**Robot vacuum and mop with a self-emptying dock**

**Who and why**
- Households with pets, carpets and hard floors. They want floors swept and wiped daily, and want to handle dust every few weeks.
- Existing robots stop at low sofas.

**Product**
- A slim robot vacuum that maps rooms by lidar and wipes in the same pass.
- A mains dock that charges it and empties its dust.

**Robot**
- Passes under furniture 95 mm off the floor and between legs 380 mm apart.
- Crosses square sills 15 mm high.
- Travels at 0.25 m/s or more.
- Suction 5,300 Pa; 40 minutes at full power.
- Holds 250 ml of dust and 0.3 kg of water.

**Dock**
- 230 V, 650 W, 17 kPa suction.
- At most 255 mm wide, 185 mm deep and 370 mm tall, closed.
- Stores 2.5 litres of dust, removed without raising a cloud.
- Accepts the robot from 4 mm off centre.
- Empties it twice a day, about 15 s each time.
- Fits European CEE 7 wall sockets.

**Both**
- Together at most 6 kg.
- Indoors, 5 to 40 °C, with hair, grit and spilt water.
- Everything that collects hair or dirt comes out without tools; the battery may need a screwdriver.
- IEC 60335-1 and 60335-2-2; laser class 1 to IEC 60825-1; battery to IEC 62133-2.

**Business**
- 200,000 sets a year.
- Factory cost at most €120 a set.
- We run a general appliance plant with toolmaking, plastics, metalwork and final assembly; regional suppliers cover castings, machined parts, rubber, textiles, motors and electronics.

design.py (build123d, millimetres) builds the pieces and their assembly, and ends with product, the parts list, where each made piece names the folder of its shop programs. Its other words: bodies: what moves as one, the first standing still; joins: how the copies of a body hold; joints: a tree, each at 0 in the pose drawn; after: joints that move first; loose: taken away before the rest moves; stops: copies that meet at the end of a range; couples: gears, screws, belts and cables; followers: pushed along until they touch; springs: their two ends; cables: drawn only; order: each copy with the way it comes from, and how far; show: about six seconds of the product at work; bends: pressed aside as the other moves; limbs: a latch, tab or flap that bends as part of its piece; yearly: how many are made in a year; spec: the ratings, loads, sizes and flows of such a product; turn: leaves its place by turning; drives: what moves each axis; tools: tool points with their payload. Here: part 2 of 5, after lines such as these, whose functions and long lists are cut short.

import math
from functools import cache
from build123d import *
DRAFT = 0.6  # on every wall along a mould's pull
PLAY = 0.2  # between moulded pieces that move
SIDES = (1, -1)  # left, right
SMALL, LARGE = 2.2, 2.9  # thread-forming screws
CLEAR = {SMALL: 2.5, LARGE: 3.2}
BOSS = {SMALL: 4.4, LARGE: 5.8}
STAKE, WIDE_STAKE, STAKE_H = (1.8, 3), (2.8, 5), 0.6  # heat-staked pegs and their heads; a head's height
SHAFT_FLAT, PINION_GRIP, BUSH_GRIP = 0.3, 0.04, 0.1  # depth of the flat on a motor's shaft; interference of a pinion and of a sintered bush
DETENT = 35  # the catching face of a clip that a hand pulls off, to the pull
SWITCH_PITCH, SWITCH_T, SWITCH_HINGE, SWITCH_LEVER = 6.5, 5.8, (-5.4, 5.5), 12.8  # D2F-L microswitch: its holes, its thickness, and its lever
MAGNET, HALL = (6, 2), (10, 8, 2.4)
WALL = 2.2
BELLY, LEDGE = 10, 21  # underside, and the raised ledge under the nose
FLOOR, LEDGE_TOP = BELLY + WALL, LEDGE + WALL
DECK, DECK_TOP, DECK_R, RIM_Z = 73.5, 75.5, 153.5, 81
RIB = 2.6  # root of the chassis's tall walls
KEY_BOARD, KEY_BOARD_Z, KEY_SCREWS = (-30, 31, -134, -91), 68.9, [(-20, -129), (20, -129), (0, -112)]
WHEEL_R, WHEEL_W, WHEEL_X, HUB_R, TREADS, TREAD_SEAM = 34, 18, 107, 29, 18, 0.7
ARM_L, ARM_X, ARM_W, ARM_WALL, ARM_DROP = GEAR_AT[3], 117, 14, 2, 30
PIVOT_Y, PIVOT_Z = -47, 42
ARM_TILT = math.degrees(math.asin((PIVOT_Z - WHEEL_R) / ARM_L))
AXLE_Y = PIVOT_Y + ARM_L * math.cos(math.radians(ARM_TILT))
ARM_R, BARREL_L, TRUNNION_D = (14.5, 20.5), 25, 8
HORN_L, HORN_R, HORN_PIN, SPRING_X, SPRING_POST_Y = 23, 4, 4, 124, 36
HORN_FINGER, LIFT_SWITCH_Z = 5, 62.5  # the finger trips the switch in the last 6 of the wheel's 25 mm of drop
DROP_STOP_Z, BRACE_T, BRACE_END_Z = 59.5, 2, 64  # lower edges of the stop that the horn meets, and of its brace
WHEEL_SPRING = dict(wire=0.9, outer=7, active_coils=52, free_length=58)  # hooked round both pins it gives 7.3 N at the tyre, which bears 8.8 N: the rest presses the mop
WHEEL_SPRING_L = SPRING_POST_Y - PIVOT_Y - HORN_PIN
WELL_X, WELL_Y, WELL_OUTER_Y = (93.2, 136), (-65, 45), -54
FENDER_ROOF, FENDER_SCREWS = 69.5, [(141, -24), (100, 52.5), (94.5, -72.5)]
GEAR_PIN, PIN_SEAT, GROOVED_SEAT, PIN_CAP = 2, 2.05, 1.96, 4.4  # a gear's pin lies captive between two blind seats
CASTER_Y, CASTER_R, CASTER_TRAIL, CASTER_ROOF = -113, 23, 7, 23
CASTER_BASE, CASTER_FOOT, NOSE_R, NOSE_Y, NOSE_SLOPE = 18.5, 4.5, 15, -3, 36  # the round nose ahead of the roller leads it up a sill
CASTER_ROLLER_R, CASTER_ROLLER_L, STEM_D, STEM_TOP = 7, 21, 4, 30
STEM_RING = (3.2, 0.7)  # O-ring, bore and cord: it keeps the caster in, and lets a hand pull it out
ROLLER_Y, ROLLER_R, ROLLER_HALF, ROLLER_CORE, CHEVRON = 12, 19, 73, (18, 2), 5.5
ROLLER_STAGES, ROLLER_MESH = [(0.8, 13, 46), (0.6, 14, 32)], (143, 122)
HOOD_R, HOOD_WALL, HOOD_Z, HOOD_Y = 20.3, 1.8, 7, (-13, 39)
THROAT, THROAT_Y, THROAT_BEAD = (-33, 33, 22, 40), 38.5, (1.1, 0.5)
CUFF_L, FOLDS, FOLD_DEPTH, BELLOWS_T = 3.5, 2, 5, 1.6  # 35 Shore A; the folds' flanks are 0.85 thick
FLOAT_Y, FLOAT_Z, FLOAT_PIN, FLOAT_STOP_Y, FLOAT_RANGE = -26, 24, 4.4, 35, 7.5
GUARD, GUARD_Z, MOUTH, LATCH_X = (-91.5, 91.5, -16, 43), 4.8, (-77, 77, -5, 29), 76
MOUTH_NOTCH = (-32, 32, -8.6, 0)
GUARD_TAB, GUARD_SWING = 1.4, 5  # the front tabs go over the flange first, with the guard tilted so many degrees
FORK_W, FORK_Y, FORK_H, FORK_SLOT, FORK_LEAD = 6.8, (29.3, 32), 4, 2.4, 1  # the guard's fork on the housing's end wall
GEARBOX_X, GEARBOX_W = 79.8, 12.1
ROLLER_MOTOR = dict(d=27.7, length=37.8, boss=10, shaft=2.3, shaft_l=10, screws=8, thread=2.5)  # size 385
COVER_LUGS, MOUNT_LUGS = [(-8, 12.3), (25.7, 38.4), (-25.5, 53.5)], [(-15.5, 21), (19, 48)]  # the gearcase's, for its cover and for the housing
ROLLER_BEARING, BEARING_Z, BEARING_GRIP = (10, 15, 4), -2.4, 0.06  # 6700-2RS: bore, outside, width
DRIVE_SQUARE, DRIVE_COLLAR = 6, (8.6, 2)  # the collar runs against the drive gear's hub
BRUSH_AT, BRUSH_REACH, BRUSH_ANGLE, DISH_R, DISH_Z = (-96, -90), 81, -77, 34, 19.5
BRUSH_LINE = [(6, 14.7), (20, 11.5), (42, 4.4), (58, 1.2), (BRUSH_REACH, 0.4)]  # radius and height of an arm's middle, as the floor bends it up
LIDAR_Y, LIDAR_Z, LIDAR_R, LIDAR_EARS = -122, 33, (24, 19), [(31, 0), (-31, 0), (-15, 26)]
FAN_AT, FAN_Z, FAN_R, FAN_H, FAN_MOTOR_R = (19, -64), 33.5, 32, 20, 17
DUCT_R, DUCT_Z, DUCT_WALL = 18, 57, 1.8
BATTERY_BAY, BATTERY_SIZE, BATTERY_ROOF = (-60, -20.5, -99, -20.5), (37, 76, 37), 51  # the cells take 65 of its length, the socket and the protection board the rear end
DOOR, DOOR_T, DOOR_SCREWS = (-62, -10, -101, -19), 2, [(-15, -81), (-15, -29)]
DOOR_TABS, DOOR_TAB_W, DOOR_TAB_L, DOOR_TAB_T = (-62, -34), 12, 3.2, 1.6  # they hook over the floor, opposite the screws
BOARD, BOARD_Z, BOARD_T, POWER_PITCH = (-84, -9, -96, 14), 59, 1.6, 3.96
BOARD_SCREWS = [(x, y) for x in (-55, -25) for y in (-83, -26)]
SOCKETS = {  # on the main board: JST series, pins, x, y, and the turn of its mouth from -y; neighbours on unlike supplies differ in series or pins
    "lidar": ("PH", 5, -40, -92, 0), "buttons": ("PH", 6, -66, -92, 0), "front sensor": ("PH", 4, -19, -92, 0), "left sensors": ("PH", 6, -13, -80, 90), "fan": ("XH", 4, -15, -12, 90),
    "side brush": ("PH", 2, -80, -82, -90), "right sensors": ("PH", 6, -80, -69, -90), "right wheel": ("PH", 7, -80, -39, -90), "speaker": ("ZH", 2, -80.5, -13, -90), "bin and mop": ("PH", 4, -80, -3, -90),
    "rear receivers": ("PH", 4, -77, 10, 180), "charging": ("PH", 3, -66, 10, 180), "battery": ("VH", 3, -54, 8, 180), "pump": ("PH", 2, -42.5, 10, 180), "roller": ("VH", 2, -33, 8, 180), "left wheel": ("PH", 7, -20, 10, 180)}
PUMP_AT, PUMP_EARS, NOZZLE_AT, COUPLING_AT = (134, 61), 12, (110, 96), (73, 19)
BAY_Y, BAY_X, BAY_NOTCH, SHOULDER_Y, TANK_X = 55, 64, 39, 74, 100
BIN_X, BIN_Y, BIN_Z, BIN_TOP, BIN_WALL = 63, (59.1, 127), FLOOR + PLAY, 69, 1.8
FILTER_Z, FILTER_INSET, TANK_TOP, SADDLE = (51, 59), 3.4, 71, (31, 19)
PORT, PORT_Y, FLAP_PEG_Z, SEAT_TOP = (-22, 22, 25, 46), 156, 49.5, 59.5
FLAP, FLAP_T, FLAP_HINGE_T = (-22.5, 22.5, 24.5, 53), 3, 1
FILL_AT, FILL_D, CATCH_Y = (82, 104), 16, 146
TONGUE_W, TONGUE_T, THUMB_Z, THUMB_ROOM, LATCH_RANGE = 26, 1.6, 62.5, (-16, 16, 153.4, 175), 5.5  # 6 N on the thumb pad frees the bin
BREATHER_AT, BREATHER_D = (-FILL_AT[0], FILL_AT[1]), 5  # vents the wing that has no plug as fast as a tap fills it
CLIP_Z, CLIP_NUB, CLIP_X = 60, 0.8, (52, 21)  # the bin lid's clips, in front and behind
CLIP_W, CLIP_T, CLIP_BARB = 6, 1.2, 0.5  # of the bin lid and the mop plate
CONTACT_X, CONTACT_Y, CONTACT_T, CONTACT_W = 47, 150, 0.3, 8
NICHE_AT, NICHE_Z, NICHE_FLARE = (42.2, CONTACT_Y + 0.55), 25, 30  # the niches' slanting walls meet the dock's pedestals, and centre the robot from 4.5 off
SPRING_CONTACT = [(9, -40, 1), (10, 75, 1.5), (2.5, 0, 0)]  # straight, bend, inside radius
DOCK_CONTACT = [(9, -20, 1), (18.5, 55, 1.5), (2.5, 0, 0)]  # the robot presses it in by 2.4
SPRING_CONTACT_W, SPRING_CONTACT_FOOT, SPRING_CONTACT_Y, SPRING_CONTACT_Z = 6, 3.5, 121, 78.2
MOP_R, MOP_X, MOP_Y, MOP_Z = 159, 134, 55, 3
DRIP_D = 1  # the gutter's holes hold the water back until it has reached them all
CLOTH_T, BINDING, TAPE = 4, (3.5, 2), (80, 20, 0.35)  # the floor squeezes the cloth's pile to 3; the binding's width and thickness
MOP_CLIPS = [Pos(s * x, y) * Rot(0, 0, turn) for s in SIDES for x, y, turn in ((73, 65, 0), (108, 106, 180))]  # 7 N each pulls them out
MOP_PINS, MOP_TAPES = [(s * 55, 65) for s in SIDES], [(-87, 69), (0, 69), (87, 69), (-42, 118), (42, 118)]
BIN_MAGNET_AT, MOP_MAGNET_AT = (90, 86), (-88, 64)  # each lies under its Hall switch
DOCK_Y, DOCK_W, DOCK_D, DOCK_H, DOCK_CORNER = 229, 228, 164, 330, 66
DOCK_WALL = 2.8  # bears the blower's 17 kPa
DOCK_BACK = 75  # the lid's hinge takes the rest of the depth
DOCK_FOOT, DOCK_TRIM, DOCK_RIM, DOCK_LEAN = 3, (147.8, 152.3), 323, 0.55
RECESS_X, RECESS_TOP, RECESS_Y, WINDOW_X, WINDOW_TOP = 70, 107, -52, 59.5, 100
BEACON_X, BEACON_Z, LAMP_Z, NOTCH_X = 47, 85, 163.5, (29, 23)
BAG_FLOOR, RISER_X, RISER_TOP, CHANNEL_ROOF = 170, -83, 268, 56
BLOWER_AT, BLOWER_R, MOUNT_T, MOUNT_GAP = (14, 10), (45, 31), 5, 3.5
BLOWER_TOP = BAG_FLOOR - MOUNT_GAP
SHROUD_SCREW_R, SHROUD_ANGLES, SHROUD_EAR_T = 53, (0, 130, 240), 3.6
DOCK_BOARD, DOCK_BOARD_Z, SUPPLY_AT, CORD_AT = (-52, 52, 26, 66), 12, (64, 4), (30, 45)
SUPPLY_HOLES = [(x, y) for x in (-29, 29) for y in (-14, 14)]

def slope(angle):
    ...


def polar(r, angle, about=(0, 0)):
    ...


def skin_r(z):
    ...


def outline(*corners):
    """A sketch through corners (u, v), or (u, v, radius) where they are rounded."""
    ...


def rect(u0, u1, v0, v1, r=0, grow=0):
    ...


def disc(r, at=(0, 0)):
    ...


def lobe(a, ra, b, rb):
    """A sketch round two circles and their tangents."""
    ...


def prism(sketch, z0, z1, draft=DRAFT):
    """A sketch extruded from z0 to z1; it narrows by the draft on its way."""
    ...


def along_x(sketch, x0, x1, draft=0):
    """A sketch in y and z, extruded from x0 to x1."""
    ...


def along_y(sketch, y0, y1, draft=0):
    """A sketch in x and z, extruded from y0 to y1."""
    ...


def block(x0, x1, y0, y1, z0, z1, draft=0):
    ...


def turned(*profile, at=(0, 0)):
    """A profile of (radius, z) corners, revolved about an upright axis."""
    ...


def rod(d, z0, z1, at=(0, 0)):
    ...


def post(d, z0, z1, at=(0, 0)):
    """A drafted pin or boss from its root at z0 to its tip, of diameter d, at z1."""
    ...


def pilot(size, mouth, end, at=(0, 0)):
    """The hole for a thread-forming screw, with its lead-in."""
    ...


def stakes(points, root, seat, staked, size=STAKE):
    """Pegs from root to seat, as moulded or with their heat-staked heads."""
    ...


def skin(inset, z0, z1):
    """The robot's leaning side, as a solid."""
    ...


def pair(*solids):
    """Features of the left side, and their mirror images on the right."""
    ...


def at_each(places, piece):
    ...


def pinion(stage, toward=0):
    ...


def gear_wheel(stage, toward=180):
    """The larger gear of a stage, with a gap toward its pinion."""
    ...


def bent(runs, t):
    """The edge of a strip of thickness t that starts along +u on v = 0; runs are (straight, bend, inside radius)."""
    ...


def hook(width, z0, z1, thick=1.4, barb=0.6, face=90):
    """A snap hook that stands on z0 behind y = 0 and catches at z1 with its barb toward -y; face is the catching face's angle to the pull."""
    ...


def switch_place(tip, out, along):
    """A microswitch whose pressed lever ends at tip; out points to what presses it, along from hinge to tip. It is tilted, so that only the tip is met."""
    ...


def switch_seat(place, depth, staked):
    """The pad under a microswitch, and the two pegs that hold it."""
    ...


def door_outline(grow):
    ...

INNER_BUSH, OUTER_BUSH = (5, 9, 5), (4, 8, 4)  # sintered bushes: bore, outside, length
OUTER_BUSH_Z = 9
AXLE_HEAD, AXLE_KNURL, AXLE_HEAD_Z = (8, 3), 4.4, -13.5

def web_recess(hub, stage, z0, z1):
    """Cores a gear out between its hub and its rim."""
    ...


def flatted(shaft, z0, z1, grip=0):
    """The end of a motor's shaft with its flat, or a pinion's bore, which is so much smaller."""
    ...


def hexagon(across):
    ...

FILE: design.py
def axle_profile():
    """Head, journal for the inner bush, knurled seat of the gear, journal for the outer bush."""
    big, knurl, small, head = INNER_BUSH[0] / 2 - 0.02, AXLE_KNURL / 2, OUTER_BUSH[0] / 2 - 0.02, AXLE_HEAD[0] / math.sqrt(3)
    z0, end = AXLE_HEAD_Z - AXLE_HEAD[1], OUTER_BUSH_Z + OUTER_BUSH[2] - 0.4
    return [(0, z0), (head - 0.4, z0), (head, z0 + 0.4), (head, AXLE_HEAD_Z), (big, AXLE_HEAD_Z), (big, 1.6), (knurl, 2.1), (knurl, 8.4), (small, 8.9), (small, end - 0.3), (small - 0.3, end), (0, end)]


def make_wheel_axle():
    with BuildPart() as axle:
        add(turned(*axle_profile()))
        add(prism(hexagon(AXLE_HEAD[0]), -20, 20, 0), mode=Mode.INTERSECT)
    return axle.part


def make_wheel_hub():
    """About the wheel's middle; the axle's head lies in its hexagon."""
    half, seat, nose = WHEEL_W / 2, AXLE_HEAD_Z + ARM_X - WHEEL_X, ARM_X - WHEEL_X + ARM_WALL - INNER_BUSH[2] - PLAY
    with BuildPart() as hub:
        add(turned((0, seat - 3), (6.4, seat - 3), (6.6, -1, 1), (HUB_R - 2.2, -1, 1), (HUB_R - 1.9, -half), (HUB_R - 0.15, -half), (HUB_R, 0), (HUB_R - 0.15, half), (HUB_R - 1.9, half), (HUB_R - 2.2, 1, 1), (5.4, 1, 1), (5.2, nose), (0, nose)))
        add([Rot(0, 0, 60 * k) * block(5, HUB_R - 1, -0.7, 0.7, -0.5, -5.5, DRAFT) for k in range(6)])  # spokes
        add([*[post(INNER_BUSH[0] - 0.12, s * half, 0) for s in SIDES], prism(hexagon(AXLE_HEAD[0] + 0.1), seat, -half, -DRAFT)], mode=Mode.SUBTRACT)
    return hub.part


def make_tyre():
    """Moulded over the hub: two staggered rows of blocks."""
    half = WHEEL_W / 2
    with BuildPart() as tyre:
        add(turned((HUB_R - 0.15, -half), (WHEEL_R - 0.3, -half, 1.2), (WHEEL_R, 0), (WHEEL_R - 0.3, half, 1.2), (HUB_R - 0.15, half), (HUB_R, 0)))
        groove = lambda s: prism(rect(WHEEL_R - 1.8, WHEEL_R + 2, -1.1, 1.1), s * (half + 1), 0, 1.5)
        add([Rot(0, 0, 360 / TREADS * (k + 0.25 * s)) * groove(s) for s in SIDES for k in range(TREADS)], mode=Mode.SUBTRACT)
        add(turned((WHEEL_R - TREAD_SEAM, 0), (WHEEL_R + TREAD_SEAM, -1.5 * TREAD_SEAM), (WHEEL_R + TREAD_SEAM, 1.5 * TREAD_SEAM)), mode=Mode.SUBTRACT)  # seam between the rows
    return tyre.part


def make_wheel_spring():
    """Tension spring, hooked on the arm's horn and the chassis's post."""
    with BuildPart() as spring:
        add(rod(WHEEL_SPRING["outer"], 0, WHEEL_SPRING_L) - rod(WHEEL_SPRING["outer"] - 2 * WHEEL_SPRING["wire"], 0, WHEEL_SPRING_L))
    return spring.part


HORN_DROPPED_Y = PIVOT_Y + HORN_L * math.sin(math.radians(ARM_DROP))
LIFT_SWITCHES = [switch_place((s * (ARM_X - HORN_FINGER / 2), HORN_DROPPED_Y + HORN_PIN / 2 + 0.05, LIFT_SWITCH_Z), (0, -1, 0), (s, 0, 0)) for s in SIDES]


def fender_outline(inset):
    return rect(WELL_X[0] + 0.3 + inset, WELL_X[1] - 0.3 - inset, WELL_Y[0] - 20, WELL_Y[1] - 0.3 - inset)


def fender_plan():
    """It ends in front where the well's walls end."""
    return prism(outline((80, WELL_Y[0]), (126, WELL_Y[0]), (126, WELL_OUTER_Y), (150, WELL_OUTER_Y), (150, 60), (80, 60)), FENDER_ROOF + 3, PIVOT_Z - 1, -DRAFT)


def make_left_wheel_housing(staked=True):
    """Closes the saddles of arm and roller housing, and carries the arm's two stops and its switch."""
    top, wall = FENDER_ROOF + 1.8, WELL_X[0] + 0.3
    arm_top = PIVOT_Z - ARM_L * math.sin(math.radians(ARM_TILT)) + ARM_R[1] - 0.1
    horn_stop = HORN_DROPPED_Y + HORN_R
    with BuildPart() as housing:
        add(prism(fender_outline(0), PIVOT_Z, top) - prism(fender_outline(2), PIVOT_Z, FENDER_ROOF))
        add(fender_plan(), mode=Mode.INTERSECT)
        (ax, ay), (bx, by), (cx, cy) = FENDER_SCREWS
        ears = [outline((WELL_X[1] - 1.5, ay - 3.3), (ax + 3.3, ay - 3.3, 3), (ax + 3.3, ay + 3.3, 3), (WELL_X[1] - 1.5, ay + 3.3)), outline((bx - 3.3, WELL_Y[1] - 1.5), (bx + 3.3, WELL_Y[1] - 1.5), (bx + 3.3, by + 3.3, 3), (bx - 3.3, by + 3.3, 3)),
                outline((cx - 3.3, WELL_Y[0] + 2.5), (cx - 3.3, cy - 3.3, 3), (cx + 3.3, cy - 3.3, 3), (cx + 3.3, WELL_Y[0] - 1), (cx, WELL_Y[0] - 1), (cx, WELL_Y[0] + 2.5))]
        add([prism(ear, PIVOT_Z, PIVOT_Z + 2, 0) for ear in ears])
        add([
            block(wall, wall + 2, FLOAT_Y - 2, FLOAT_Y + 2, PIVOT_Z, FLOAT_Z + FLOAT_PIN / 2 + PLAY, DRAFT),
            block(wall, wall + 2, FLOAT_STOP_Y - 2.6, FLOAT_STOP_Y + 2.2, PIVOT_Z, FLOAT_Z + FLOAT_PIN / 2 + (FLOAT_STOP_Y - FLOAT_Y) * math.sin(math.radians(FLOAT_RANGE)), DRAFT),
            block(SPRING_X + 4, WELL_X[1] - 1.6, AXLE_Y - 2, AXLE_Y + 0.2, FENDER_ROOF + 1, arm_top, DRAFT),  # takes the weight that the spring doesn't
            block(ARM_X - 0.5, ARM_X + 3, horn_stop - 0.08, horn_stop + 2, FENDER_ROOF + 1, DROP_STOP_Z, DRAFT),  # ends the wheel's drop
            *switch_seat(LIFT_SWITCHES[0], FENDER_ROOF + 1 - LIFT_SWITCH_Z - SWITCH_T / 2, staked)])
        start, end = horn_stop + 1, WELL_Y[1] - 1.6
        brace = outline((start, top), (start, DROP_STOP_Z), (end, BRACE_END_Z), (end, top))
        add(along_x(brace, *WELL_X) & block(ARM_X, ARM_X + BRACE_T, start, end, FENDER_ROOF + 1, DROP_STOP_Z, DRAFT))  # braces the drop's stop against the rear wall
        add([
            along_x(disc(ARM_R[0] + PLAY, (PIVOT_Y, PIVOT_Z)), WELL_X[0] - 1, WELL_X[0] + 4),
            along_x(disc(TRUNNION_D / 2 + PLAY, (PIVOT_Y, PIVOT_Z)), WELL_X[1] - 4, WELL_X[1] + 1),
            rod(HORN_PIN + 0.2, FENDER_ROOF - 1, top + 1, (SPRING_X, SPRING_POST_Y)),
            *[rod(CLEAR[LARGE], PIVOT_Z - 1, PIVOT_Z + 3, p) for p in FENDER_SCREWS]], mode=Mode.SUBTRACT)
    return housing.part


def make_right_wheel_housing(staked=True):
    with BuildPart() as housing:
        add(make_left_wheel_housing(staked).mirror(Plane.YZ))
    return housing.part


# ---------------------------------------------------------------- Caster

CASTER_PIN_L, CASTER_CHEEK = 26, CASTER_ROLLER_L / 2 + PLAY
STEM_FOOT, STEM_GROOVE = 2 * CASTER_ROLLER_R + 2.2, (STEM_TOP + 0.1, STEM_TOP + 1.1)


def caster_dome(inset):
    """A shallow disc, and under it the sloping nose that ends round the roller."""
    foot, top, r = CASTER_FOOT + inset, CASTER_ROOF - 1 + inset, NOSE_R - inset
    drum = turned((0, foot), (CASTER_R - 1 - inset, foot, 9 - inset), (CASTER_R - inset, top), (0, top))
    nose = Pos(0, NOSE_Y, CASTER_FOOT) * Rot(-NOSE_SLOPE, 0, 0) * along_y(outline((-r, inset, r - 0.1), (r, inset, r - 0.1), (r + 1, 50), (-r - 1, 50)), -40, 40)
    return drum & (nose + rod(3 * CASTER_R, CASTER_BASE + inset, top + 1))


def caster_well(grow):
    return prism(rect(-CASTER_CHEEK, CASTER_CHEEK, CASTER_TRAIL - CASTER_ROLLER_R - 0.9, CASTER_TRAIL + CASTER_ROLLER_R + 0.9, 1.5, grow), 4, 2 * CASTER_ROLLER_R + 0.8 + grow)


def make_caster_fork():
    with BuildPart() as fork:
        add(caster_dome(0) - caster_dome(1.8))
        add(caster_well(1.8) & caster_dome(0))
        add(pair(block(CASTER_CHEEK, 20, CASTER_TRAIL - 2, CASTER_TRAIL + 2, 4, CASTER_ROLLER_R + 2.2, DRAFT) & caster_dome(0)))  # cheeks for the axle
        add(post(STEM_D + 3, CASTER_FOOT + 1.5, CASTER_ROOF - 0.1))
        add([caster_well(0), rod(STEM_D - 0.1, STEM_FOOT, CASTER_ROOF), along_x(disc(GROOVED_SEAT / 2, (CASTER_TRAIL, CASTER_ROLLER_R)), -30, 30)], mode=Mode.SUBTRACT)
    return fork.part


def make_caster_roller():
    half, r = CASTER_ROLLER_L / 2, CASTER_ROLLER_R
    with BuildPart() as roller:
        with BuildSketch(Plane.XZ):
            with BuildLine():
                ThreePointArc((r - 1.2, -half), (r, 0), (r - 1.2, half))
                Polyline((r - 1.2, half), (GEAR_PIN / 2 + 0.17, half), (GEAR_PIN / 2 + 0.06, 0), (GEAR_PIN / 2 + 0.17, -half), (r - 1.2, -half))
            make_face()
        revolve(axis=Axis.Z)
        add([turned((2.4, s * half), (4.5, s * half), (4.3, s * 1), (2.6, s * 1)) for s in SIDES], mode=Mode.SUBTRACT)
    return roller.part


def stem_profile():
    r, tip = STEM_D / 2, STEM_GROOVE[1] + 1.2
    return [(0, STEM_FOOT), (r - 0.3, STEM_FOOT), (r, STEM_FOOT + 0.5), (r, tip - 0.5), (r - 0.4, tip), (0, tip)]


def make_caster_stem():
    """Knurled into the fork; its groove takes the O-ring."""
    with BuildPart() as stem:
        add(turned(*stem_profile()))
        add(rod(2 * STEM_D, *STEM_GROOVE) - rod(STEM_RING[0], *STEM_GROOVE), mode=Mode.SUBTRACT)
    return stem.part


# ---------------------------------------------------------------- Roller module
# The gearbox's own frame: x is the robot's y, y its z, and z runs outboard from the motor's face.

ROLLER_AT = (ROLLER_Y, ROLLER_R)
ROLLER_CENTRES = [m * (a + b) / 2 for m, a, b in ROLLER_STAGES]
IDLER_AT = polar(ROLLER_CENTRES[1], ROLLER_MESH[1], ROLLER_AT)
ROLLER_MOTOR_AT = polar(ROLLER_CENTRES[0], ROLLER_MESH[0], IDLER_AT)
ROLLER_MOTOR_SCREWS = [polar(ROLLER_MOTOR["screws"], ROLLER_MESH[0] + s * 90, ROLLER_MOTOR_AT) for s in SIDES]
GEARBOX_SPLIT, BEARING_BOSS, BEARING_LIP, LUG_PILOT = GEARBOX_W - 1.8, ROLLER_BEARING[1] + 3.4, BEARING_Z - 1, 6.5
CAP_R, CAP_L, CAP_X, CAP_BUSH = 7.5, 8, -ROLLER_HALF - 1.6, (3, 6, 4)
SCRAPER_Y, SCRAPER_T, SCRAPER_SLOT, SCRAPER_TABS = 31, 2, 1.6, (-48, 0, 48)


def hood(grow):
    """The room in which the roller turns, grown by the wall."""
    r = HOOD_R + grow
    return along_x(outline((ROLLER_Y - r - 0.4, 0), (ROLLER_Y + r + 0.4, 0), (ROLLER_Y + r - 0.3, ROLLER_R + r, r - 0.6), (ROLLER_Y - r + 0.3, ROLLER_R + r, r - 0.6)), GUARD[0], GEARBOX_X)


def ear_thickness(z):
    return 2.3 - (z - HOOD_Z) * slope(DRAFT)


def between_ears():
    return block(GUARD[0] + ear_thickness(0), GEARBOX_X - ear_thickness(0), -60, 60, 0, 60, -DRAFT)


def make_roller_housing():
    left, right, top = GEARBOX_X, GUARD[0], HOOD_Z + HOOD_WALL
    pin = lambda y, x0, x1: along_x(disc(FLOAT_PIN / 2 + 0.03, (y, FLOAT_Z)), x0, x1, DRAFT)
    ear = lambda at, root, r: lobe(at, 3, root, r)
    with BuildPart() as housing:
        add([hood(HOOD_WALL) & block(-99, 99, -40, 60, HOOD_Z, 60), block(right, left, *HOOD_Y, HOOD_Z, top)])  # hood, and the flange for the guard
        add(along_y(rect(*THROAT, 8, HOOD_WALL + 0.4), ROLLER_Y, THROAT_Y, DRAFT))
        add(along_y(rect(*THROAT, 8, HOOD_WALL + THROAT_BEAD[1]), THROAT_Y - THROAT_BEAD[0], THROAT_Y) & block(-50, 50, 0, 60, sum(THROAT[2:]) / 2, 60))  # bead that keeps the bellows on
        ears = [  # for the pivot, the stops and the gearbox
            along_x(ear((FLOAT_Y, FLOAT_Z), (-6, FLOAT_Z), 5), right, right + 3),
            along_x(outline((ROLLER_Y, top), (HOOD_Y[1], top), (HOOD_Y[1] - 0.4, FLOAT_Z + 3.4, 3), (ROLLER_Y, FLOAT_Z + 3.4)), right, left),
            along_x(ear(MOUNT_LUGS[0], (-6, MOUNT_LUGS[0][1]), 4), left - 3, left),
            along_x(ear(MOUNT_LUGS[1], (MOUNT_LUGS[1][0], 36), 5), left - 3, left)]
        add([solid for e in ears for solid in (e - between_ears()).solids()])
        add([along_x(disc(2.9, (FLOAT_Y, FLOAT_Z)), right, -WELL_X[0]), pin(FLOAT_Y, right, -WELL_X[0] - RIB), pin(FLOAT_STOP_Y + 0.3, right, -WELL_X[0] - RIB), pin(FLOAT_STOP_Y + 0.3, left, WELL_X[0] + RIB)])
        add([hood(0) & block(right + 1.8, left - 1.8, -40, 60, 0, 60, DRAFT), along_y(rect(*THROAT, 8), THROAT_Y + 1, ROLLER_Y + 3, DRAFT)], mode=Mode.SUBTRACT)
        seat = outline((ROLLER_Y - CAP_R - 0.4, 0), (ROLLER_Y + CAP_R + 0.4, 0), (ROLLER_Y + CAP_R, ROLLER_R + CAP_R + 0.05, CAP_R - 0.1), (ROLLER_Y - CAP_R, ROLLER_R + CAP_R + 0.05, CAP_R - 0.1))
        add((block(CAP_X - 7, CAP_X - 4.8, -20, 50, 45, ROLLER_R - 4, DRAFT) & hood(1)) - along_x(seat, -99, 0))  # seat of the roller's end cap
        add([along_x(disc(BEARING_BOSS / 2 + PLAY, ROLLER_AT), left - 4, left + 1), *[along_x(disc(CLEAR[SMALL] / 2, p), left - 3, left + 1) for p in MOUNT_LUGS]], mode=Mode.SUBTRACT)
    return housing.part


def gearbox_room(inset, z0, z1, draft):
    return prism(lobe(IDLER_AT, 21.3 - inset, ROLLER_MOTOR_AT, 13.2 - inset), z0, z1, draft) + prism(disc(11.9 - inset, ROLLER_AT), z0, z1, draft)


def make_roller_gearcase():
    seat, lip = (ROLLER_BEARING[1] - BEARING_GRIP) / 2, ROLLER_BEARING[1] / 2 - 0.8
    with BuildPart() as case:
        add([gearbox_room(0, 0, GEARBOX_SPLIT, DRAFT), *[post(BOSS[SMALL] + 0.2, 0, GEARBOX_SPLIT, p) for p in COVER_LUGS], *[post(BOSS[SMALL] + 0.2, 0, LUG_PILOT + 1.5, p) for p in MOUNT_LUGS], post(BEARING_BOSS, 0, BEARING_LIP, ROLLER_AT)])
        add([
            gearbox_room(1.6, GEARBOX_SPLIT, 1.8, DRAFT),
            rod(ROLLER_MOTOR["boss"] + 0.1, -1, 3, ROLLER_MOTOR_AT),
            *[rod(2.8, -1, 3, p) for p in ROLLER_MOTOR_SCREWS],
            rod(PIN_SEAT, -1, 3, IDLER_AT),  # the roller housing closes it
            turned((0, BEARING_LIP), (lip, BEARING_LIP), (lip, BEARING_Z), (seat, BEARING_Z), (seat, 1.4), (seat + 0.4, 1.8), (0, 1.8), at=ROLLER_AT),
            *[pilot(SMALL, GEARBOX_SPLIT, GEARBOX_SPLIT - LUG_PILOT - 0.5, p) for p in COVER_LUGS],
            *[pilot(SMALL, 0, LUG_PILOT, p) for p in MOUNT_LUGS]], mode=Mode.SUBTRACT)
    return case.part


def make_roller_gear_cover():
    """It carries the roller housing's left pivot."""
    pivot = (FLOAT_Y, FLOAT_Z)
    with BuildPart() as cover:
        add([gearbox_room(0.1, GEARBOX_SPLIT, GEARBOX_W, 0), prism(lobe(pivot, 3.4, (-12, 36), 7), GEARBOX_SPLIT, GEARBOX_W, 0), *[rod(BOSS[SMALL] + 1.8, GEARBOX_SPLIT, GEARBOX_W, p) for p in COVER_LUGS]])
        add([post(FLOAT_PIN, GEARBOX_W, WELL_X[0] + RIB - GEARBOX_X, pivot), rod(6.6, GEARBOX_W, WELL_X[0] - GEARBOX_X, pivot), rod(PIN_CAP, GEARBOX_W, GEARBOX_W + 0.9, IDLER_AT)])
        add([rod(PIN_SEAT, 0, GEARBOX_W, IDLER_AT), *[h for p in COVER_LUGS for h in (rod(CLEAR[SMALL], 0, 20, p), rod(4.4, GEARBOX_W - 0.9, 20, p))]], mode=Mode.SUBTRACT)
    return cover.part


def make_roller_pinion():
    with BuildPart() as gear:
        add(prism(pinion(ROLLER_STAGES[0], ROLLER_MESH[0] + 180), 6.1, ROLLER_MOTOR["shaft_l"], 0))
        add(flatted(ROLLER_MOTOR["shaft"], 0, 20, PINION_GRIP), mode=Mode.SUBTRACT)
    return gear.part


def make_roller_idler_gear():
    with BuildPart() as gear:
        add([prism(gear_wheel(ROLLER_STAGES[0], ROLLER_MESH[0]), 6.2, 9.8, 0), prism(pinion(ROLLER_STAGES[1], ROLLER_MESH[1] + 180), 1.9, 6.2, 0), rod(4.4, 9.8, GEARBOX_SPLIT - 0.15)])
        add([web_recess(2.6, ROLLER_STAGES[0], 9.8, 8.1), rod(GEAR_PIN + 0.1, 0, 20)], mode=Mode.SUBTRACT)
    return gear.part


def drive_square(grow):
    return rect(-DRIVE_SQUARE / 2, DRIVE_SQUARE / 2, -DRIVE_SQUARE / 2, DRIVE_SQUARE / 2, 0.5, grow)


def make_roller_drive_gear():
    """Its hub is pressed into the ball bearing, and its square socket takes the roller."""
    r, shoulder = (ROLLER_BEARING[0] + BEARING_GRIP) / 2, BEARING_Z + ROLLER_BEARING[2]
    with BuildPart() as gear:
        add([prism(gear_wheel(ROLLER_STAGES[1], ROLLER_MESH[1]), 2, 6, 0), turned((0, 2), (r + 0.6, 2), (r + 0.6, shoulder), (r, shoulder), (r, BEARING_Z), (r - 0.3, BEARING_LIP + 0.2), (0, BEARING_LIP + 0.2))])
        add([prism(drive_square(PLAY / 2), BEARING_LIP, 4.4), web_recess(5.2, ROLLER_STAGES[1], 6, 4.1)], mode=Mode.SUBTRACT)
    return gear.part


def make_roller_core():
    d, wall = ROLLER_CORE
    with BuildPart() as core:
        add(rod(d, -ROLLER_HALF, ROLLER_HALF) - rod(d - 2 * wall, -ROLLER_HALF, ROLLER_HALF))
    return core.part


def make_roller_vanes():
    """A sleeve moulded over the core, with four chevron vanes; along z."""
    r, half = ROLLER_CORE[0] / 2, ROLLER_HALF
    chevron = outline((-CHEVRON - 0.9, -half), (-CHEVRON + 0.9, -half), (CHEVRON + 0.9, 0), (-CHEVRON + 0.9, half), (-CHEVRON - 0.9, half), (CHEVRON - 0.9, 0))
    with BuildPart() as vanes:
        vane = along_y(chevron, 5, ROLLER_R + 1, 1) & rod(2 * ROLLER_R, -half, half)
        add([rod(2 * r + 3, -half, half), *[Rot(0, 0, 90 * k) * vane for k in range(4)]])
        add(rod(2 * r, -half, half), mode=Mode.SUBTRACT)
    return vanes.part


def roller_plug():
    """The plug that is welded into the core's end at z = 0."""
    r = ROLLER_CORE[0] / 2 - ROLLER_CORE[1] - 0.05
    return turned((0, 1.2), (10.5, 1.2), (10.5, 0), (r, 0), (r - 0.1, -7), (r - 1.7, -7), (r - 1.9, -0.8), (0, -0.8))


def make_roller_drive_end():
    with BuildPart() as plug:
        add([roller_plug(), prism(drive_square(0), 1.2, 7.5), post(DRIVE_COLLAR[0], 1.2, 1.2 + DRIVE_COLLAR[1])])
        add(post(2.8, -0.8, 5.8), mode=Mode.SUBTRACT)
    return plug.part


def make_roller_idle_end():
    with BuildPart() as plug:
        add([roller_plug(), post(6, 0, -6)])
        add(rod(CAP_BUSH[0] - 0.045, -4.5, 2), mode=Mode.SUBTRACT)
    return plug.part


def make_roller_cap():
    seat = (CAP_BUSH[1] - BUSH_GRIP) / 2
    with BuildPart() as cap:
        add(turned((0, CAP_L), (CAP_R - 0.08, CAP_L, 0.6), (CAP_R, 0), (CAP_R - 1.4, 0), (CAP_R - 1.5, CAP_L - 1.5), (4.5, CAP_L - 1.5), (4.4, 0), (seat, 0), (seat, CAP_BUSH[2]), (2, CAP_BUSH[2]), (2, CAP_L - 1.5), (0, CAP_L - 1.5)))
    return cap.part


def guard_windows(z):
    """The mould forms the hooks' barbs through these."""
    return pair(*[block(LATCH_X - 6, LATCH_X + 1, y0, y1, 0, z, DRAFT) for y0, y1 in ((HOOD_Y[0] - 0.2, HOOD_Y[0] + 1.5), (HOOD_Y[1] - 1.5, HOOD_Y[1] + 0.2))])

def make_roller_guard():
    front, rear, catch, root = HOOD_Y[0], HOOD_Y[1], HOOD_Z + HOOD_WALL, LATCH_X - 21
    with BuildPart() as guard:
        add(along_x(outline((GUARD[2], HOOD_Z), (GUARD[2], HOOD_Z - 1), (GUARD[2] + 2, GUARD_Z), (GUARD[3], GUARD_Z), (GUARD[3], HOOD_Z)), GUARD[0], GUARD[1]))
        add(pair(prism(rect(LATCH_X - 6, LATCH_X + 6, rear, GUARD[3] + 7, 1), GUARD_Z, HOOD_Z, 0)))  # finger pads of the latches
        add(pair(*[block(LATCH_X - 4.5, LATCH_X + 4.5, y, y + 1, 0, GUARD_Z + 0.5) for y in range(GUARD[3], GUARD[3] + 6, 2)]), mode=Mode.SUBTRACT)  # their grips
        add([prism(rect(*MOUTH, 2) + rect(*MOUTH_NOTCH, 1), 0, HOOD_Z, 0), *[block(x - 12, x + 12, SCRAPER_Y, SCRAPER_Y + SCRAPER_SLOT, 0, HOOD_Z) for x in SCRAPER_TABS]], mode=Mode.SUBTRACT)
        add(pair(block(root, LATCH_X + 7.5, rear - 1.5, rear + 0.1, 0, HOOD_Z), block(LATCH_X + 6, LATCH_X + 7.5, rear, 60, 0, HOOD_Z), block(root, LATCH_X - 6, rear + 2.1, 60, 0, HOOD_Z)), mode=Mode.SUBTRACT)  # slits that free the latches' arms
        add(block(-LATCH_X - 4, LATCH_X + 4, rear + 0.3, rear + 2.1, HOOD_Z, HOOD_Z + 3.6, DRAFT))  # keeps the latches' arms from sagging
        tab, latch = Pos(0, front - 0.1) * Rot(0, 0, 180) * hook(6, HOOD_Z, catch, barb=GUARD_TAB, face=90 - GUARD_SWING), Pos(0, rear + 0.1) * hook(6, HOOD_Z, catch)
        add([Pos(s * (LATCH_X - 2.5), 0) * h for s in SIDES for h in (tab, latch)])
        add(guard_windows(catch), mode=Mode.SUBTRACT)
        add([block(CAP_X - 7, CAP_X - 5, ROLLER_Y - 5, ROLLER_Y + 5, HOOD_Z, ROLLER_R - CAP_R - 0.05, DRAFT), block(CAP_X - CAP_L - 2.2, CAP_X - CAP_L, ROLLER_Y - 5, ROLLER_Y + 5, HOOD_Z, ROLLER_R, DRAFT)])  # hold the end cap
        half, tip = FORK_SLOT / 2, HOOD_Z + FORK_H
        flank = [(half, HOOD_Z), (half + FORK_H * slope(DRAFT), tip - 2 * FORK_LEAD), (half + FORK_LEAD, tip)]
        slot = along_y(outline(*flank, *[(-x, z) for x, z in flank[::-1]]), front, rear)
        add(Pos(GEARBOX_X - HOOD_WALL / 2, 0) * (block(-FORK_W / 2, FORK_W / 2, *FORK_Y, HOOD_Z, tip, DRAFT) - slot))  # keeps guard and roller from sliding sideways
    return guard.part


def scraper_outline():
    tabs = [p for x in SCRAPER_TABS[::-1] for p in ((x + 12, GUARD_Z), (x + 12, HOOD_Z), (x - 12, HOOD_Z), (x - 12, GUARD_Z))]
    return [(MOUTH[0], 0.8), (MOUTH[1], 0.8), (MOUTH[1], GUARD_Z), *tabs, (MOUTH[0], GUARD_Z)]


def make_scraper():
    with BuildPart() as scraper:
        add(prism(outline(*scraper_outline()), 0, SCRAPER_T, 0))
    return scraper.part


def bellows_sleeve(wall, front=THROAT_Y - CUFF_L, rear=BIN_Y[0] + 1.1):
    """The bellows' bore, grown by so much: a cuff with a groove for the throat's bead, the folds, and the neck."""
    cuff, groove, start, end = HOOD_WALL - 0.2, HOOD_WALL + THROAT_BEAD[1] - 0.2, THROAT_Y + 0.1, BAY_Y - 4
    folds = [(groove + FOLD_DEPTH * (k % 2), start + (end - start) * k / (2 * FOLDS)) for k in range(2 * FOLDS)]
    stations = [(cuff, front), (cuff, THROAT_Y - THROAT_BEAD[0] - 0.4), (groove, THROAT_Y - THROAT_BEAD[0]), *folds, (2.7, end), (2.7, rear)]
    return Solid.make_loft([Wire(Plane.XZ.offset(-y) * rect(*THROAT, 8, grow + wall).outer_wire()) for grow, y in stations], ruled=True)


def make_bellows():
    """From the roller's throat through the bay's wall, which its two flanges grip, to the bin."""
    neck = (-BAY_NOTCH, BAY_NOTCH, THROAT[2] - 4, THROAT[3] + 4.4)
    with BuildPart() as bellows:
        add(bellows_sleeve(BELLOWS_T))
        add([along_y(rect(*neck, 1), BAY_Y - 4, BAY_Y + 1.4), *[along_y(rect(*neck, 1, 2.2), y, y + 1.4) for y in (BAY_Y - RIB - 1.4, BAY_Y)]])
        add(bellows_sleeve(0, ROLLER_Y, BIN_Y[1]), mode=Mode.SUBTRACT)
    return bellows.part


# ---------------------------------------------------------------- Side brush

BRUSH_SOCKET, BRUSH_BEAD, TUFT_ROOT, SLEEVE_END = 5, (11.6, 12.8), 36, BRUSH_LINE[2][0]


def brush_square(grow):
    """The section of the shaft; the brush clicks over a bead near its end."""
    return rect(-1, 1, -1, 1, 0, BRUSH_SOCKET / 2 - 1 + grow)


def brush_band(heights, line=BRUSH_LINE):
    """An arm seen from the side, with these thicknesses at its corners."""
    return along_y(outline(*[(r, z + h / 2) for (r, z), h in zip(line, heights)], *[(r, z - h / 2) for (r, z), h in zip(line, heights)][::-1]), -10, 10)


def make_bristle_tuft():
    with BuildPart() as tuft:
        add(brush_band((1.4, 1.4, 1.4, 1.1, 0.8)))
        add(prism(outline((TUFT_ROOT, -1.2), (SLEEVE_END + 1, -1.2), (BRUSH_REACH, -6.5), (BRUSH_REACH, 6.5), (SLEEVE_END + 1, 1.2), (TUFT_ROOT, 1.2)), 0, 20, 0), mode=Mode.INTERSECT)
    return tuft.part


def brush_tufts():
    return [Rot(0, 0, 120 * k) * make_bristle_tuft() for k in range(3)]


def make_side_brush():
    with BuildPart() as brush:
        add(turned((0, 8), (11, 8, 7.5), (11.1, 17.5), (4.6, 17.5), (4.6, 18), (0, 18)))
        arm = brush_band((3.4, 3.2, 3.2), BRUSH_LINE[:3]) & prism(outline((7, -3), (SLEEVE_END + 1, -2.1), (SLEEVE_END + 1, 2.1), (7, 3)), 0, 20, 0)
        add([Rot(0, 0, 120 * k) * arm for k in range(3)])
        add([turned((9.3, 18), (9.2, 10.5, 4), (4.7, 10.5), (4.6, 18)), prism(brush_square(-0.1), 19, 10.5), prism(brush_square(0.2), *BRUSH_BEAD, 0), rod(2.5, 0, 12), rod(5.6, 0, 8.6) - rod(4, 0, 9), *brush_tufts()], mode=Mode.SUBTRACT)
    return brush.part



DUCT_TOP, DUCT_PLATE, DUCT_SEAT_Y = DECK - DUCT_WALL, (BAY_Y + 0.1, BAY_Y + 2.4), BAY_Y - 0.6
OUTLET = (FAN_AT[0] - DUCT_R + DUCT_WALL, FAN_AT[0] + DUCT_R - DUCT_WALL, FILTER_Z[1] + 0.5, BIN_TOP)
FAN_INLET_R, FOAM_T = 14, 5


def duct_outline(inset, end):
    x, y, r = *FAN_AT, DUCT_R - inset
    return outline((x - r, end), (x - r, y - r, r - 0.01), (x + r, y - r, r - 0.01), (x + r, end))


def make_fan_duct():
    """Its plate and two tabs grip the bay's wall; the deck holds it down on the fan's seal."""
    foot, notch = THROAT[3] + 7, BAY_NOTCH + 2
    with BuildPart() as duct:
        add([prism(duct_outline(0, DUCT_PLATE[1] - 0.4), DUCT_TOP, DUCT_Z), block(-notch - 4, notch + 4, *DUCT_PLATE, DUCT_TOP, foot, DRAFT)])
        add(pair(block(notch - 2.2, notch, BAY_Y - 3, BAY_Y + 1, DUCT_TOP, foot, DRAFT), block(notch - 2.2, notch + 3, BAY_Y - RIB - 1.6, BAY_Y - RIB + 0.3, DUCT_TOP, foot + 10, DRAFT)))
        add(pair(block(notch + 1.4, notch + 3.2, DUCT_SEAT_Y, BAY_Y + 1, DUCT_TOP, foot, DRAFT)))  # ribs that bear on the bay's wall when the bin presses the gasket
        add([prism(duct_outline(DUCT_WALL, BAY_Y + 5), DUCT_TOP, DUCT_Z + DUCT_WALL), rod(2 * FAN_INLET_R, 0, DECK, FAN_AT)], mode=Mode.SUBTRACT)
    return duct.part


def make_fan_duct_lid():
    with BuildPart() as lid:
        add([prism(duct_outline(0, DUCT_PLATE[1]), DUCT_TOP, DECK, 0), prism(duct_outline(DUCT_WALL + 0.1, BAY_Y - 4) - duct_outline(DUCT_WALL + 1.3, BAY_Y), DUCT_TOP - 1.2, DUCT_TOP, 0)])
        add(block(OUTLET[0] + 0.1, OUTLET[1] - 0.1, DUCT_PLATE[0], DUCT_PLATE[1], BIN_TOP, DUCT_TOP))
    return lid.part


def make_duct_gasket():
    with BuildPart() as gasket:
        add(prism(rect(*OUTLET, 1, 4) - rect(*OUTLET, 1), 0, 3, 0))
    return gasket.part


def make_fan_seal():
    """Fan and duct squeeze it by 30 %, half from each side."""
    with BuildPart() as seal:
        add(rod(2 * DUCT_R, 0, FOAM_T) - rod(2 * FAN_INLET_R, 0, FOAM_T))
    return seal.part


def make_fan_mount():
    r = FAN_MOTOR_R
    with BuildPart() as mount:
        add(turned((r - 0.4, 0), (r + 5, 0), (r + 5, -1.5), (r + 2.2, -1.5), (r + 2.1, -11), (r - 0.4, -11)))
    return mount.part


def make_exhaust_foam():
    with BuildPart() as foam:
        add(prism(rect(-13, 13, -12, 12, 2), 0, 10, 0))
    return foam.part


HOOD_SEAT, HOOD_TOP = LIDAR_Z + 2, 66


def lidar_hood_outline(inset):
    r = LIDAR_R[0] + 2.4 - inset
    return outline((-r, -24), (r, -24), (r, r, r - 0.01), (-r, r, r - 0.01))


def make_lidar_hood():
    """Shades the scanner; open toward the slot."""
    with BuildPart() as shade:
        add(prism(lidar_hood_outline(0), HOOD_SEAT, HOOD_TOP))
        add([prism(lobe(p, 3.4, (0, 0), 6), HOOD_SEAT, HOOD_SEAT + 1.6, 0) for p in LIDAR_EARS])
        add([prism(lidar_hood_outline(1.7), HOOD_SEAT, HOOD_TOP - 1.6), block(-30, 30, -30, -20, HOOD_TOP + 1, HOOD_SEAT - 1, -DRAFT), *[rod(CLEAR[SMALL], 0, HOOD_TOP, p) for p in LIDAR_EARS]], mode=Mode.SUBTRACT)
    return shade.part


def make_battery_door():
    with BuildPart() as door:
        add(prism(door_outline(0), BELLY, BELLY + DOOR_T, 0))
        add(prism(rect(*BATTERY_BAY, 3, -0.2) - rect(*BATTERY_BAY, 3, -1.1), BELLY + DOOR_T, BELLY + DOOR_T + 2, 0))  # locates it in the bay
        tip, seat, top = DOOR[0] - DOOR_TAB_L, BELLY + DOOR_T, FLOOR + DOOR_TAB_T
        tab = outline((DOOR[0], seat), (BATTERY_BAY[0] + 0.5, seat), (BATTERY_BAY[0] + 0.5, top), (tip, top), (tip, FLOOR + 0.6), (tip + 1, FLOOR), (DOOR[0], FLOOR))
        add([along_y(tab, y - DOOR_TAB_W / 2, y + DOOR_TAB_W / 2) for y in DOOR_TABS])
        add([h for p in DOOR_SCREWS for h in (rod(CLEAR[SMALL], 0, LEDGE, p), rod(4.8, 0, BELLY + 0.9, p))], mode=Mode.SUBTRACT)
    return door.part


def make_battery_pad():
    with BuildPart() as pad:
        add(prism(rect(-15, 15, -20, 20, 2), 0, 3, 0))
    return pad.part


def circuit_board(size, holes, leads=()):
    """With the holes for its screws and for the power sockets' thick pins."""
    with BuildPart() as board:
        add(prism(rect(*size, 2), 0, BOARD_T, 0))
        add([*[rod(2.7, 0, BOARD_T, p) for p in holes], *[rod(1.7, 0, BOARD_T, p) for p in leads]], mode=Mode.SUBTRACT)
    return board.part


def make_main_board():
    leads = [(x + (k - (pins - 1) / 2) * POWER_PITCH, y - 8) for series, pins, x, y, _ in SOCKETS.values() if series == "VH" for k in range(pins)]
    return circuit_board(BOARD, BOARD_SCREWS, leads)


def make_button_board():
    return circuit_board(KEY_BOARD, KEY_SCREWS)


# ---------------------------------------------------------------- Bin and tank; the mop

TANK_BASE, TANK_WALL, SPIGOT_D = BIN_Z + 1.8, 1.8, 4.4
CONTACT_PEGS, FLAP_PEGS, VALVE_SEAT = [(CONTACT_X, CONTACT_Y - 3.5), (CONTACT_X, CONTACT_Y - 8.5)], [(s * 12, FLAP_PEG_Z) for s in SIDES], 2.2
CONTACT_STRIP = [(21.5, -90, 0.6), (38, 0, 0)]
CONTACT_ORIGIN = CONTACT_Y - CONTACT_STRIP[0][0]


def bin_outline(inset):
    return rect(-BIN_X, BIN_X, *BIN_Y, 5, -inset)


def clip_places():
    """Where each clip of the lid meets the bin's wall; y points outward."""
    return [Pos(s * x, y) * Rot(0, 0, turn) for s in SIDES for x, y, turn in zip(CLIP_X, BIN_Y, (180, 0))]


def make_bin():
    with BuildPart() as tub:
        add([prism(bin_outline(0), BIN_TOP, BIN_Z), along_y(rect(*PORT, 4, 0.3), BIN_Y[1] - 1.5, PORT_Y - 0.4, DRAFT)])
        add(block(-BIN_X - 0.58, BIN_X + 0.58, SHOULDER_Y + 10, BIN_Y[1] - 14, BIN_TOP, BIN_Z, DRAFT))  # pads that are bonded to the tank
        add(at_each(clip_places(), along_x(outline((-1, CLIP_Z), (CLIP_NUB, CLIP_Z), (CLIP_NUB, CLIP_Z + 0.6), (-1, CLIP_Z + 4)), -2.5, 2.5)))  # nubs for the lid's clips
        add(prism(bin_outline(BIN_WALL), BIN_TOP, BIN_Z + BIN_WALL), mode=Mode.SUBTRACT)
        ledges = [*[block(x - 0.9, x + 0.9, y0, y1, BIN_Z + 1, FILTER_Z[0], DRAFT) for x in (42,) for y0, y1 in ((BIN_Y[0] + 1.2, BIN_Y[0] + 6), (BIN_Y[1] - 6, BIN_Y[1] - 1.2))], block(BIN_X - 6, BIN_X - 1.2, 92, 93.8, BIN_Z + 1, FILTER_Z[0], DRAFT)]
        add(pair(*ledges))  # the filter lies on these
        add([
            along_y(rect(*PORT, 4, -1.6), PORT_Y, BIN_Y[1] - 4, DRAFT),
            along_y(rect(*THROAT, 8, 1.5), BIN_Y[0] - 1, BIN_Y[0] + 4),
            block(OUTLET[0], OUTLET[1], BIN_Y[0] - 2, BIN_Y[0] + 4, BIN_TOP + 1, OUTLET[2], DRAFT)], mode=Mode.SUBTRACT)
    return tub.part


def clip_window(z):
    """The mould forms a clip's barb through this."""
    return block(-3.4, 3.4, CLIP_NUB - 1.6, CLIP_NUB + 0.3, DECK, z, DRAFT)


def tongue_line(drop):
    """The latch's tongue from the side, so far under its top: it steps down behind the catch to the thumb pad."""
    step = CATCH_Y + 2.6 - drop
    return [(BIN_Y[1] - 1, TANK_TOP - drop), (step, TANK_TOP - drop, TONGUE_T + 0.4 - drop), (step + 0.4, THUMB_Z + TONGUE_T - drop, 0.4 + drop)]


def make_bin_lid():
    """Four sloping clips of 4.5 N each hold it on the bin, and a pull at its tongue lifts it off. Its ribs hold the filter down, and its tongue latches bin and tank in the robot."""
    top, end, pad = TANK_TOP, skin_r(THUMB_Z) - 0.8, THUMB_Z + TONGUE_T
    with BuildPart() as lid:
        add(prism(bin_outline(0), BIN_TOP, top, 0))
        add(prism(bin_outline(BIN_WALL + PLAY) - bin_outline(BIN_WALL + 1.5), BIN_TOP, BIN_TOP - 2.8, 0) - block(OUTLET[0], OUTLET[1], 0, BIN_Y[0] + 5, 0, BIN_TOP))
        add(pair(*[block(x - 0.7, x + 0.7, BIN_Y[0] + 3, BIN_Y[1] - 3, BIN_TOP, FILTER_Z[1], DRAFT) for x in (BIN_X - 6,)]))
        lip = [(end - 1.8, pad), (end - 1.5, pad + 2, 0.5), (end - 0.1, pad + 2, 0.5), (end, THUMB_Z)]  # the thumb pulls at this
        add(along_x(outline(*tongue_line(0), *lip, *tongue_line(TONGUE_T)[::-1]), -TONGUE_W / 2, TONGUE_W / 2))
        add(along_x(outline((CATCH_Y - 5, top), (CATCH_Y - PLAY, top), (CATCH_Y - PLAY, top + 1.7), (CATCH_Y - 1.2, top + 1.7)), -10, 10))
        add(at_each(clip_places(), block(-5, 5, -1, CLIP_NUB + 1.7, BIN_TOP, top) + Pos(0, CLIP_NUB + 0.1, BIN_TOP) * Rot(0, 180, 0) * hook(CLIP_W, 0, BIN_TOP - CLIP_Z, CLIP_T, CLIP_BARB, DETENT)))
        add(at_each(clip_places(), clip_window(CLIP_Z)), mode=Mode.SUBTRACT)
    return lid.part


def make_flap_seat(staked=True):
    with BuildPart() as seat:
        add([along_y(rect(-SADDLE[0] + 0.3, SADDLE[0] - 0.3, SADDLE[1] + 0.2, SEAT_TOP, 3), PORT_Y - 0.4, PORT_Y + 1.4), along_y(rect(*PORT, 4, 1.4) - rect(*PORT, 4, 0.1), PORT_Y - 2.9, PORT_Y - 0.4)])
        add([Plane.XZ * peg for peg in stakes(FLAP_PEGS, -PORT_Y, -PORT_Y - 2.4, staked, WIDE_STAKE)])
        add(along_y(rect(*PORT, 4, -2), PORT_Y - 5, PORT_Y + 5), mode=Mode.SUBTRACT)
    return seat.part


def make_emptying_flap():
    """Rubber, thick over the port: the robot's 5.3 kPa hold it shut and bow it by 0.4, the dock's suction bends its thin hinge."""
    with BuildPart() as flap:
        add([prism(rect(*FLAP, 2), 0, FLAP_HINGE_T, 0), prism(rect(*FLAP[:3], PORT[3] - 0.5, 2), 0, FLAP_HINGE_T - FLAP_T, 0)])
        add([rod(WIDE_STAKE[0] + PLAY, 0, FLAP_HINGE_T, p) for p in FLAP_PEGS], mode=Mode.SUBTRACT)
    return flap.part


def tank_body(inset, z0):
    """The tank as a solid: a U round the bin, with a saddle for the bin's duct and a niche for each contact."""
    top = TANK_TOP - inset
    body = skin(inset, z0, top) & block(inset - TANK_X, TANK_X - inset, SHOULDER_Y + inset, 180, z0, top, DRAFT)
    hollow = lambda x0, x1, y0, y1, r, z: prism(rect(x0, x1, y0, y1, r, inset + (TANK_TOP - z) * slope(DRAFT)), TANK_TOP, z - inset)
    grow = inset + (TANK_TOP - NICHE_Z) * slope(DRAFT)
    x, y = NICHE_AT[0] - grow * slope(45 - NICHE_FLARE / 2), NICHE_AT[1] - grow
    niche = prism(outline((x, y), (TANK_X, y), (TANK_X, y + 20), (x - 20 * slope(NICHE_FLARE), y + 20)), TANK_TOP, NICHE_Z - inset)
    return body.cut(hollow(-BIN_X, BIN_X, 40, BIN_Y[1], 5, BIN_Z - 2), hollow(-SADDLE[0], SADDLE[0], 100, 190, 0, SADDLE[1]), *pair(niche))


def make_tank(staked=True):
    with BuildPart() as tank:
        add([tank_body(0, TANK_BASE), along_y(disc(SPIGOT_D / 2, COUPLING_AT), SHOULDER_Y + 1, SHOULDER_Y - 7, DRAFT)])
        add([tank_body(TANK_WALL, TANK_BASE - 1), along_y(disc(VALVE_SEAT / 2, COUPLING_AT), SHOULDER_Y - 8, SHOULDER_Y + 4), rod(FILL_D, TANK_TOP - 3, DECK, FILL_AT), rod(BREATHER_D, TANK_TOP - 3, DECK, BREATHER_AT)], mode=Mode.SUBTRACT)
        add([*pair(*stakes(CONTACT_PEGS, TANK_TOP, TANK_TOP + CONTACT_T, staked)), post(MAGNET[0] + 3, TANK_TOP - 1, TANK_TOP - MAGNET[1] - 1.4, BIN_MAGNET_AT)])
        add(rod(MAGNET[0] + 0.1, TANK_TOP - MAGNET[1], DECK, BIN_MAGNET_AT), mode=Mode.SUBTRACT)
    return tank.part


def make_tank_base():
    section = lambda inset: tank_body(inset, TANK_BASE).faces().sort_by(Axis.Z)[0].moved(Pos(0, 0, -TANK_BASE))
    with BuildPart() as base:
        add([prism(section(0), BIN_Z, TANK_BASE, 0), prism(section(TANK_WALL + 0.15) - section(TANK_WALL + 1.3), TANK_BASE, TANK_BASE + 1.2, 0)])
    return base.part


def make_fill_plug():
    r = FILL_D / 2
    with BuildPart() as plug:
        add([turned((0, 1.6), (r + 3, 1.6), (r + 3, 0), (r + 0.35, 0), (r + 0.35, -TANK_WALL), (r + 0.7, -2.6), (r - 0.6, -5), (r - 2, -5), (r - 2, 0), (0, 0)), prism(rect(-4, 4, 0, r + 9, 2), 0, 1.6, 0)])
    return plug.part


def make_water_coupling():
    """Along z: its lip and its flange grip the bay's wall, it seals on the tank's spigot, and it ends in a nipple for the tube."""
    bore = SPIGOT_D / 2 - 0.3
    with BuildPart() as coupling:
        add(turned((2.6, 0), (3.7, 0), (4.2, 1.1), (3.7, 1.1), (3.7, 3.6), (5, 3.6), (5, 5), (3.4, 5), (3.3, 9), (1.8, 9.5), (1.7, 13), (0.9, 13), (0.9, 8), (bore, 7.5), (bore, 1)))
    return coupling.part


def make_tank_contact():
    """The leg along x lies on the tank's top; the other is the pad that the dock touches."""
    with BuildPart() as contact:
        add(along_y(bent(CONTACT_STRIP, CONTACT_T), -CONTACT_W / 2, CONTACT_W / 2))
        add([rod(STAKE[0] + PLAY, -1, 1, (y - CONTACT_ORIGIN, 0)) for _, y in CONTACT_PEGS], mode=Mode.SUBTRACT)
    return contact.part


def contact_leaf(runs):
    """Screwed down through its foot at the origin."""
    with BuildPart() as spring:
        add(Pos(-SPRING_CONTACT_FOOT, 0) * along_y(bent(runs, CONTACT_T), -SPRING_CONTACT_W / 2, SPRING_CONTACT_W / 2))
        add(rod(CLEAR[SMALL], -1, 1), mode=Mode.SUBTRACT)
    return spring.part


def make_contact_spring():
    return contact_leaf(SPRING_CONTACT)


def make_dock_contact():
    return contact_leaf(DOCK_CONTACT)


def mop_outline(inset):
    face = (disc(MOP_R - inset) & rect(inset - MOP_X, MOP_X - inset, MOP_Y + inset, 200)) - disc(22 + inset, (0, MOP_R + 17))
    return face.fillet_2d(7 - inset, face.vertices().sort_by(Axis.Y)[:2])


def tape_outline(grow=0):
    return rect(-TAPE[0] / 2, TAPE[0] / 2, -TAPE[1] / 2, TAPE[1] / 2, 0, grow)


def mop_clip_windows(z, places=MOP_CLIPS):
    """The mould forms the clips' barbs through these."""
    return at_each(places, block(-CLIP_W / 2 - 0.5, CLIP_W / 2 + 0.5, -1.5, 1, 0, z, DRAFT) & block(-CLIP_W, CLIP_W, -2, 0.05, 0, z))


def make_mop_plate():
    """Four clips with slanting barbs hold it under the chassis; a finger in the rear notch pulls it off."""
    top, gutter = MOP_Z + WALL, (-100, NOZZLE_AT[0] + 5, NOZZLE_AT[1] - 3, NOZZLE_AT[1] + 3)
    with BuildPart() as plate:
        add([prism(mop_outline(0), MOP_Z, top, 0), prism(mop_outline(0) - mop_outline(1.4), top, BELLY)])
        add([prism(rect(*gutter, 2, 1.4) - rect(*gutter, 2), top, BELLY), *[block(x - 0.7, x + 0.7, gutter[3] + 0.6, math.sqrt((MOP_R - 1) ** 2 - x * x), top, BELLY, DRAFT) for x in (-90, -30, 30, 90)]])  # gutter that spreads the water, and ribs
        add([*[rod(DRIP_D, 0, BELLY, (x, NOZZLE_AT[1])) for x in range(-90, 91, 45)], *mop_clip_windows(BELLY), block(-15, 15, MOP_R - 12, MOP_R + 2, BELLY + 1, top, DRAFT)], mode=Mode.SUBTRACT)
        add([Pos(*p) * prism(tape_outline(0.3), 0, MOP_Z + 2 * TAPE[2], 0) for p in MOP_TAPES], mode=Mode.SUBTRACT)
        add(at_each(MOP_CLIPS, Pos(0, 0.05) * hook(CLIP_W, top - 1, FLOOR, CLIP_T, CLIP_BARB, DETENT)))
        add([post(3, top, FLOOR - 0.2, p) for p in MOP_PINS])  # locate it under the chassis
        add(rod(MAGNET[0] + 2.5, top, top + MAGNET[1], MOP_MAGNET_AT) - rod(MAGNET[0] + 0.1, 0, BELLY, MOP_MAGNET_AT))
    return plate.part


def make_mop_cloth():
    with BuildPart() as cloth:
        add(prism(mop_outline(BINDING[0]), 0, CLOTH_T, 0))
    return cloth.part


def make_cloth_binding():
    """Sewn round the cloth's edge, clear of the floor."""
    with BuildPart() as binding:
        add(prism(mop_outline(0) - mop_outline(BINDING[0]), 0, BINDING[1], 0))
    return binding.part


# ---------------------------------------------------------------- Dock

DOCK_FLOOR, PANEL_BACK, RISER_D, CHANNEL_X = DOCK_FOOT + DOCK_WALL, RECESS_Y + DOCK_WALL, 30, 26
PORT_FACE = PORT_Y + 1.4 - DOCK_Y  # where the bin's flap seat stands when the robot is home
SPRING_SCREW_Z, SPRING_FOOT_Y = 63, CONTACT_Y + 7.2 - DOCK_Y
SHROUD_SCREWS = [polar(SHROUD_SCREW_R, a, BLOWER_AT) for a in SHROUD_ANGLES]
SUPPLY_SCREWS = [(SUPPLY_AT[0] + x, SUPPLY_AT[1] + y) for x, y in SUPPLY_HOLES]
BEACON_SLOT, SHROUD_STEP = (2.5 - WINDOW_X, WINDOW_X - 2.5, BEACON_Z - 7.5, BEACON_Z + 7), BLOWER_TOP - 32 - MOUNT_GAP
ELBOW_TOP, ELBOW_FACE, ELBOW_Z = 306, RISER_X + 18, 288
COLLAR_X, PIPE_SEAL_T, PIPE_GAP = (ELBOW_FACE + 1.6, ELBOW_FACE + 4), 3, 2
BAG_SWITCH, WIRE_SEAL_AT = switch_place((COLLAR_X[0], -16, ELBOW_TOP + 1 + SWITCH_T / 2), (1, 0, 0), (0, -1, 0)), (RISER_X + 8, -24)


def dock_outline(inset, z=DOCK_RIM):
    return rect(-DOCK_W / 2, DOCK_W / 2, -DOCK_D / 2, DOCK_BACK, DOCK_CORNER, -inset - (DOCK_RIM - z) * slope(DOCK_LEAN))


def dock_skin(inset, z0, z1):
    return prism(dock_outline(inset, z1), z1, z0, DOCK_LEAN)
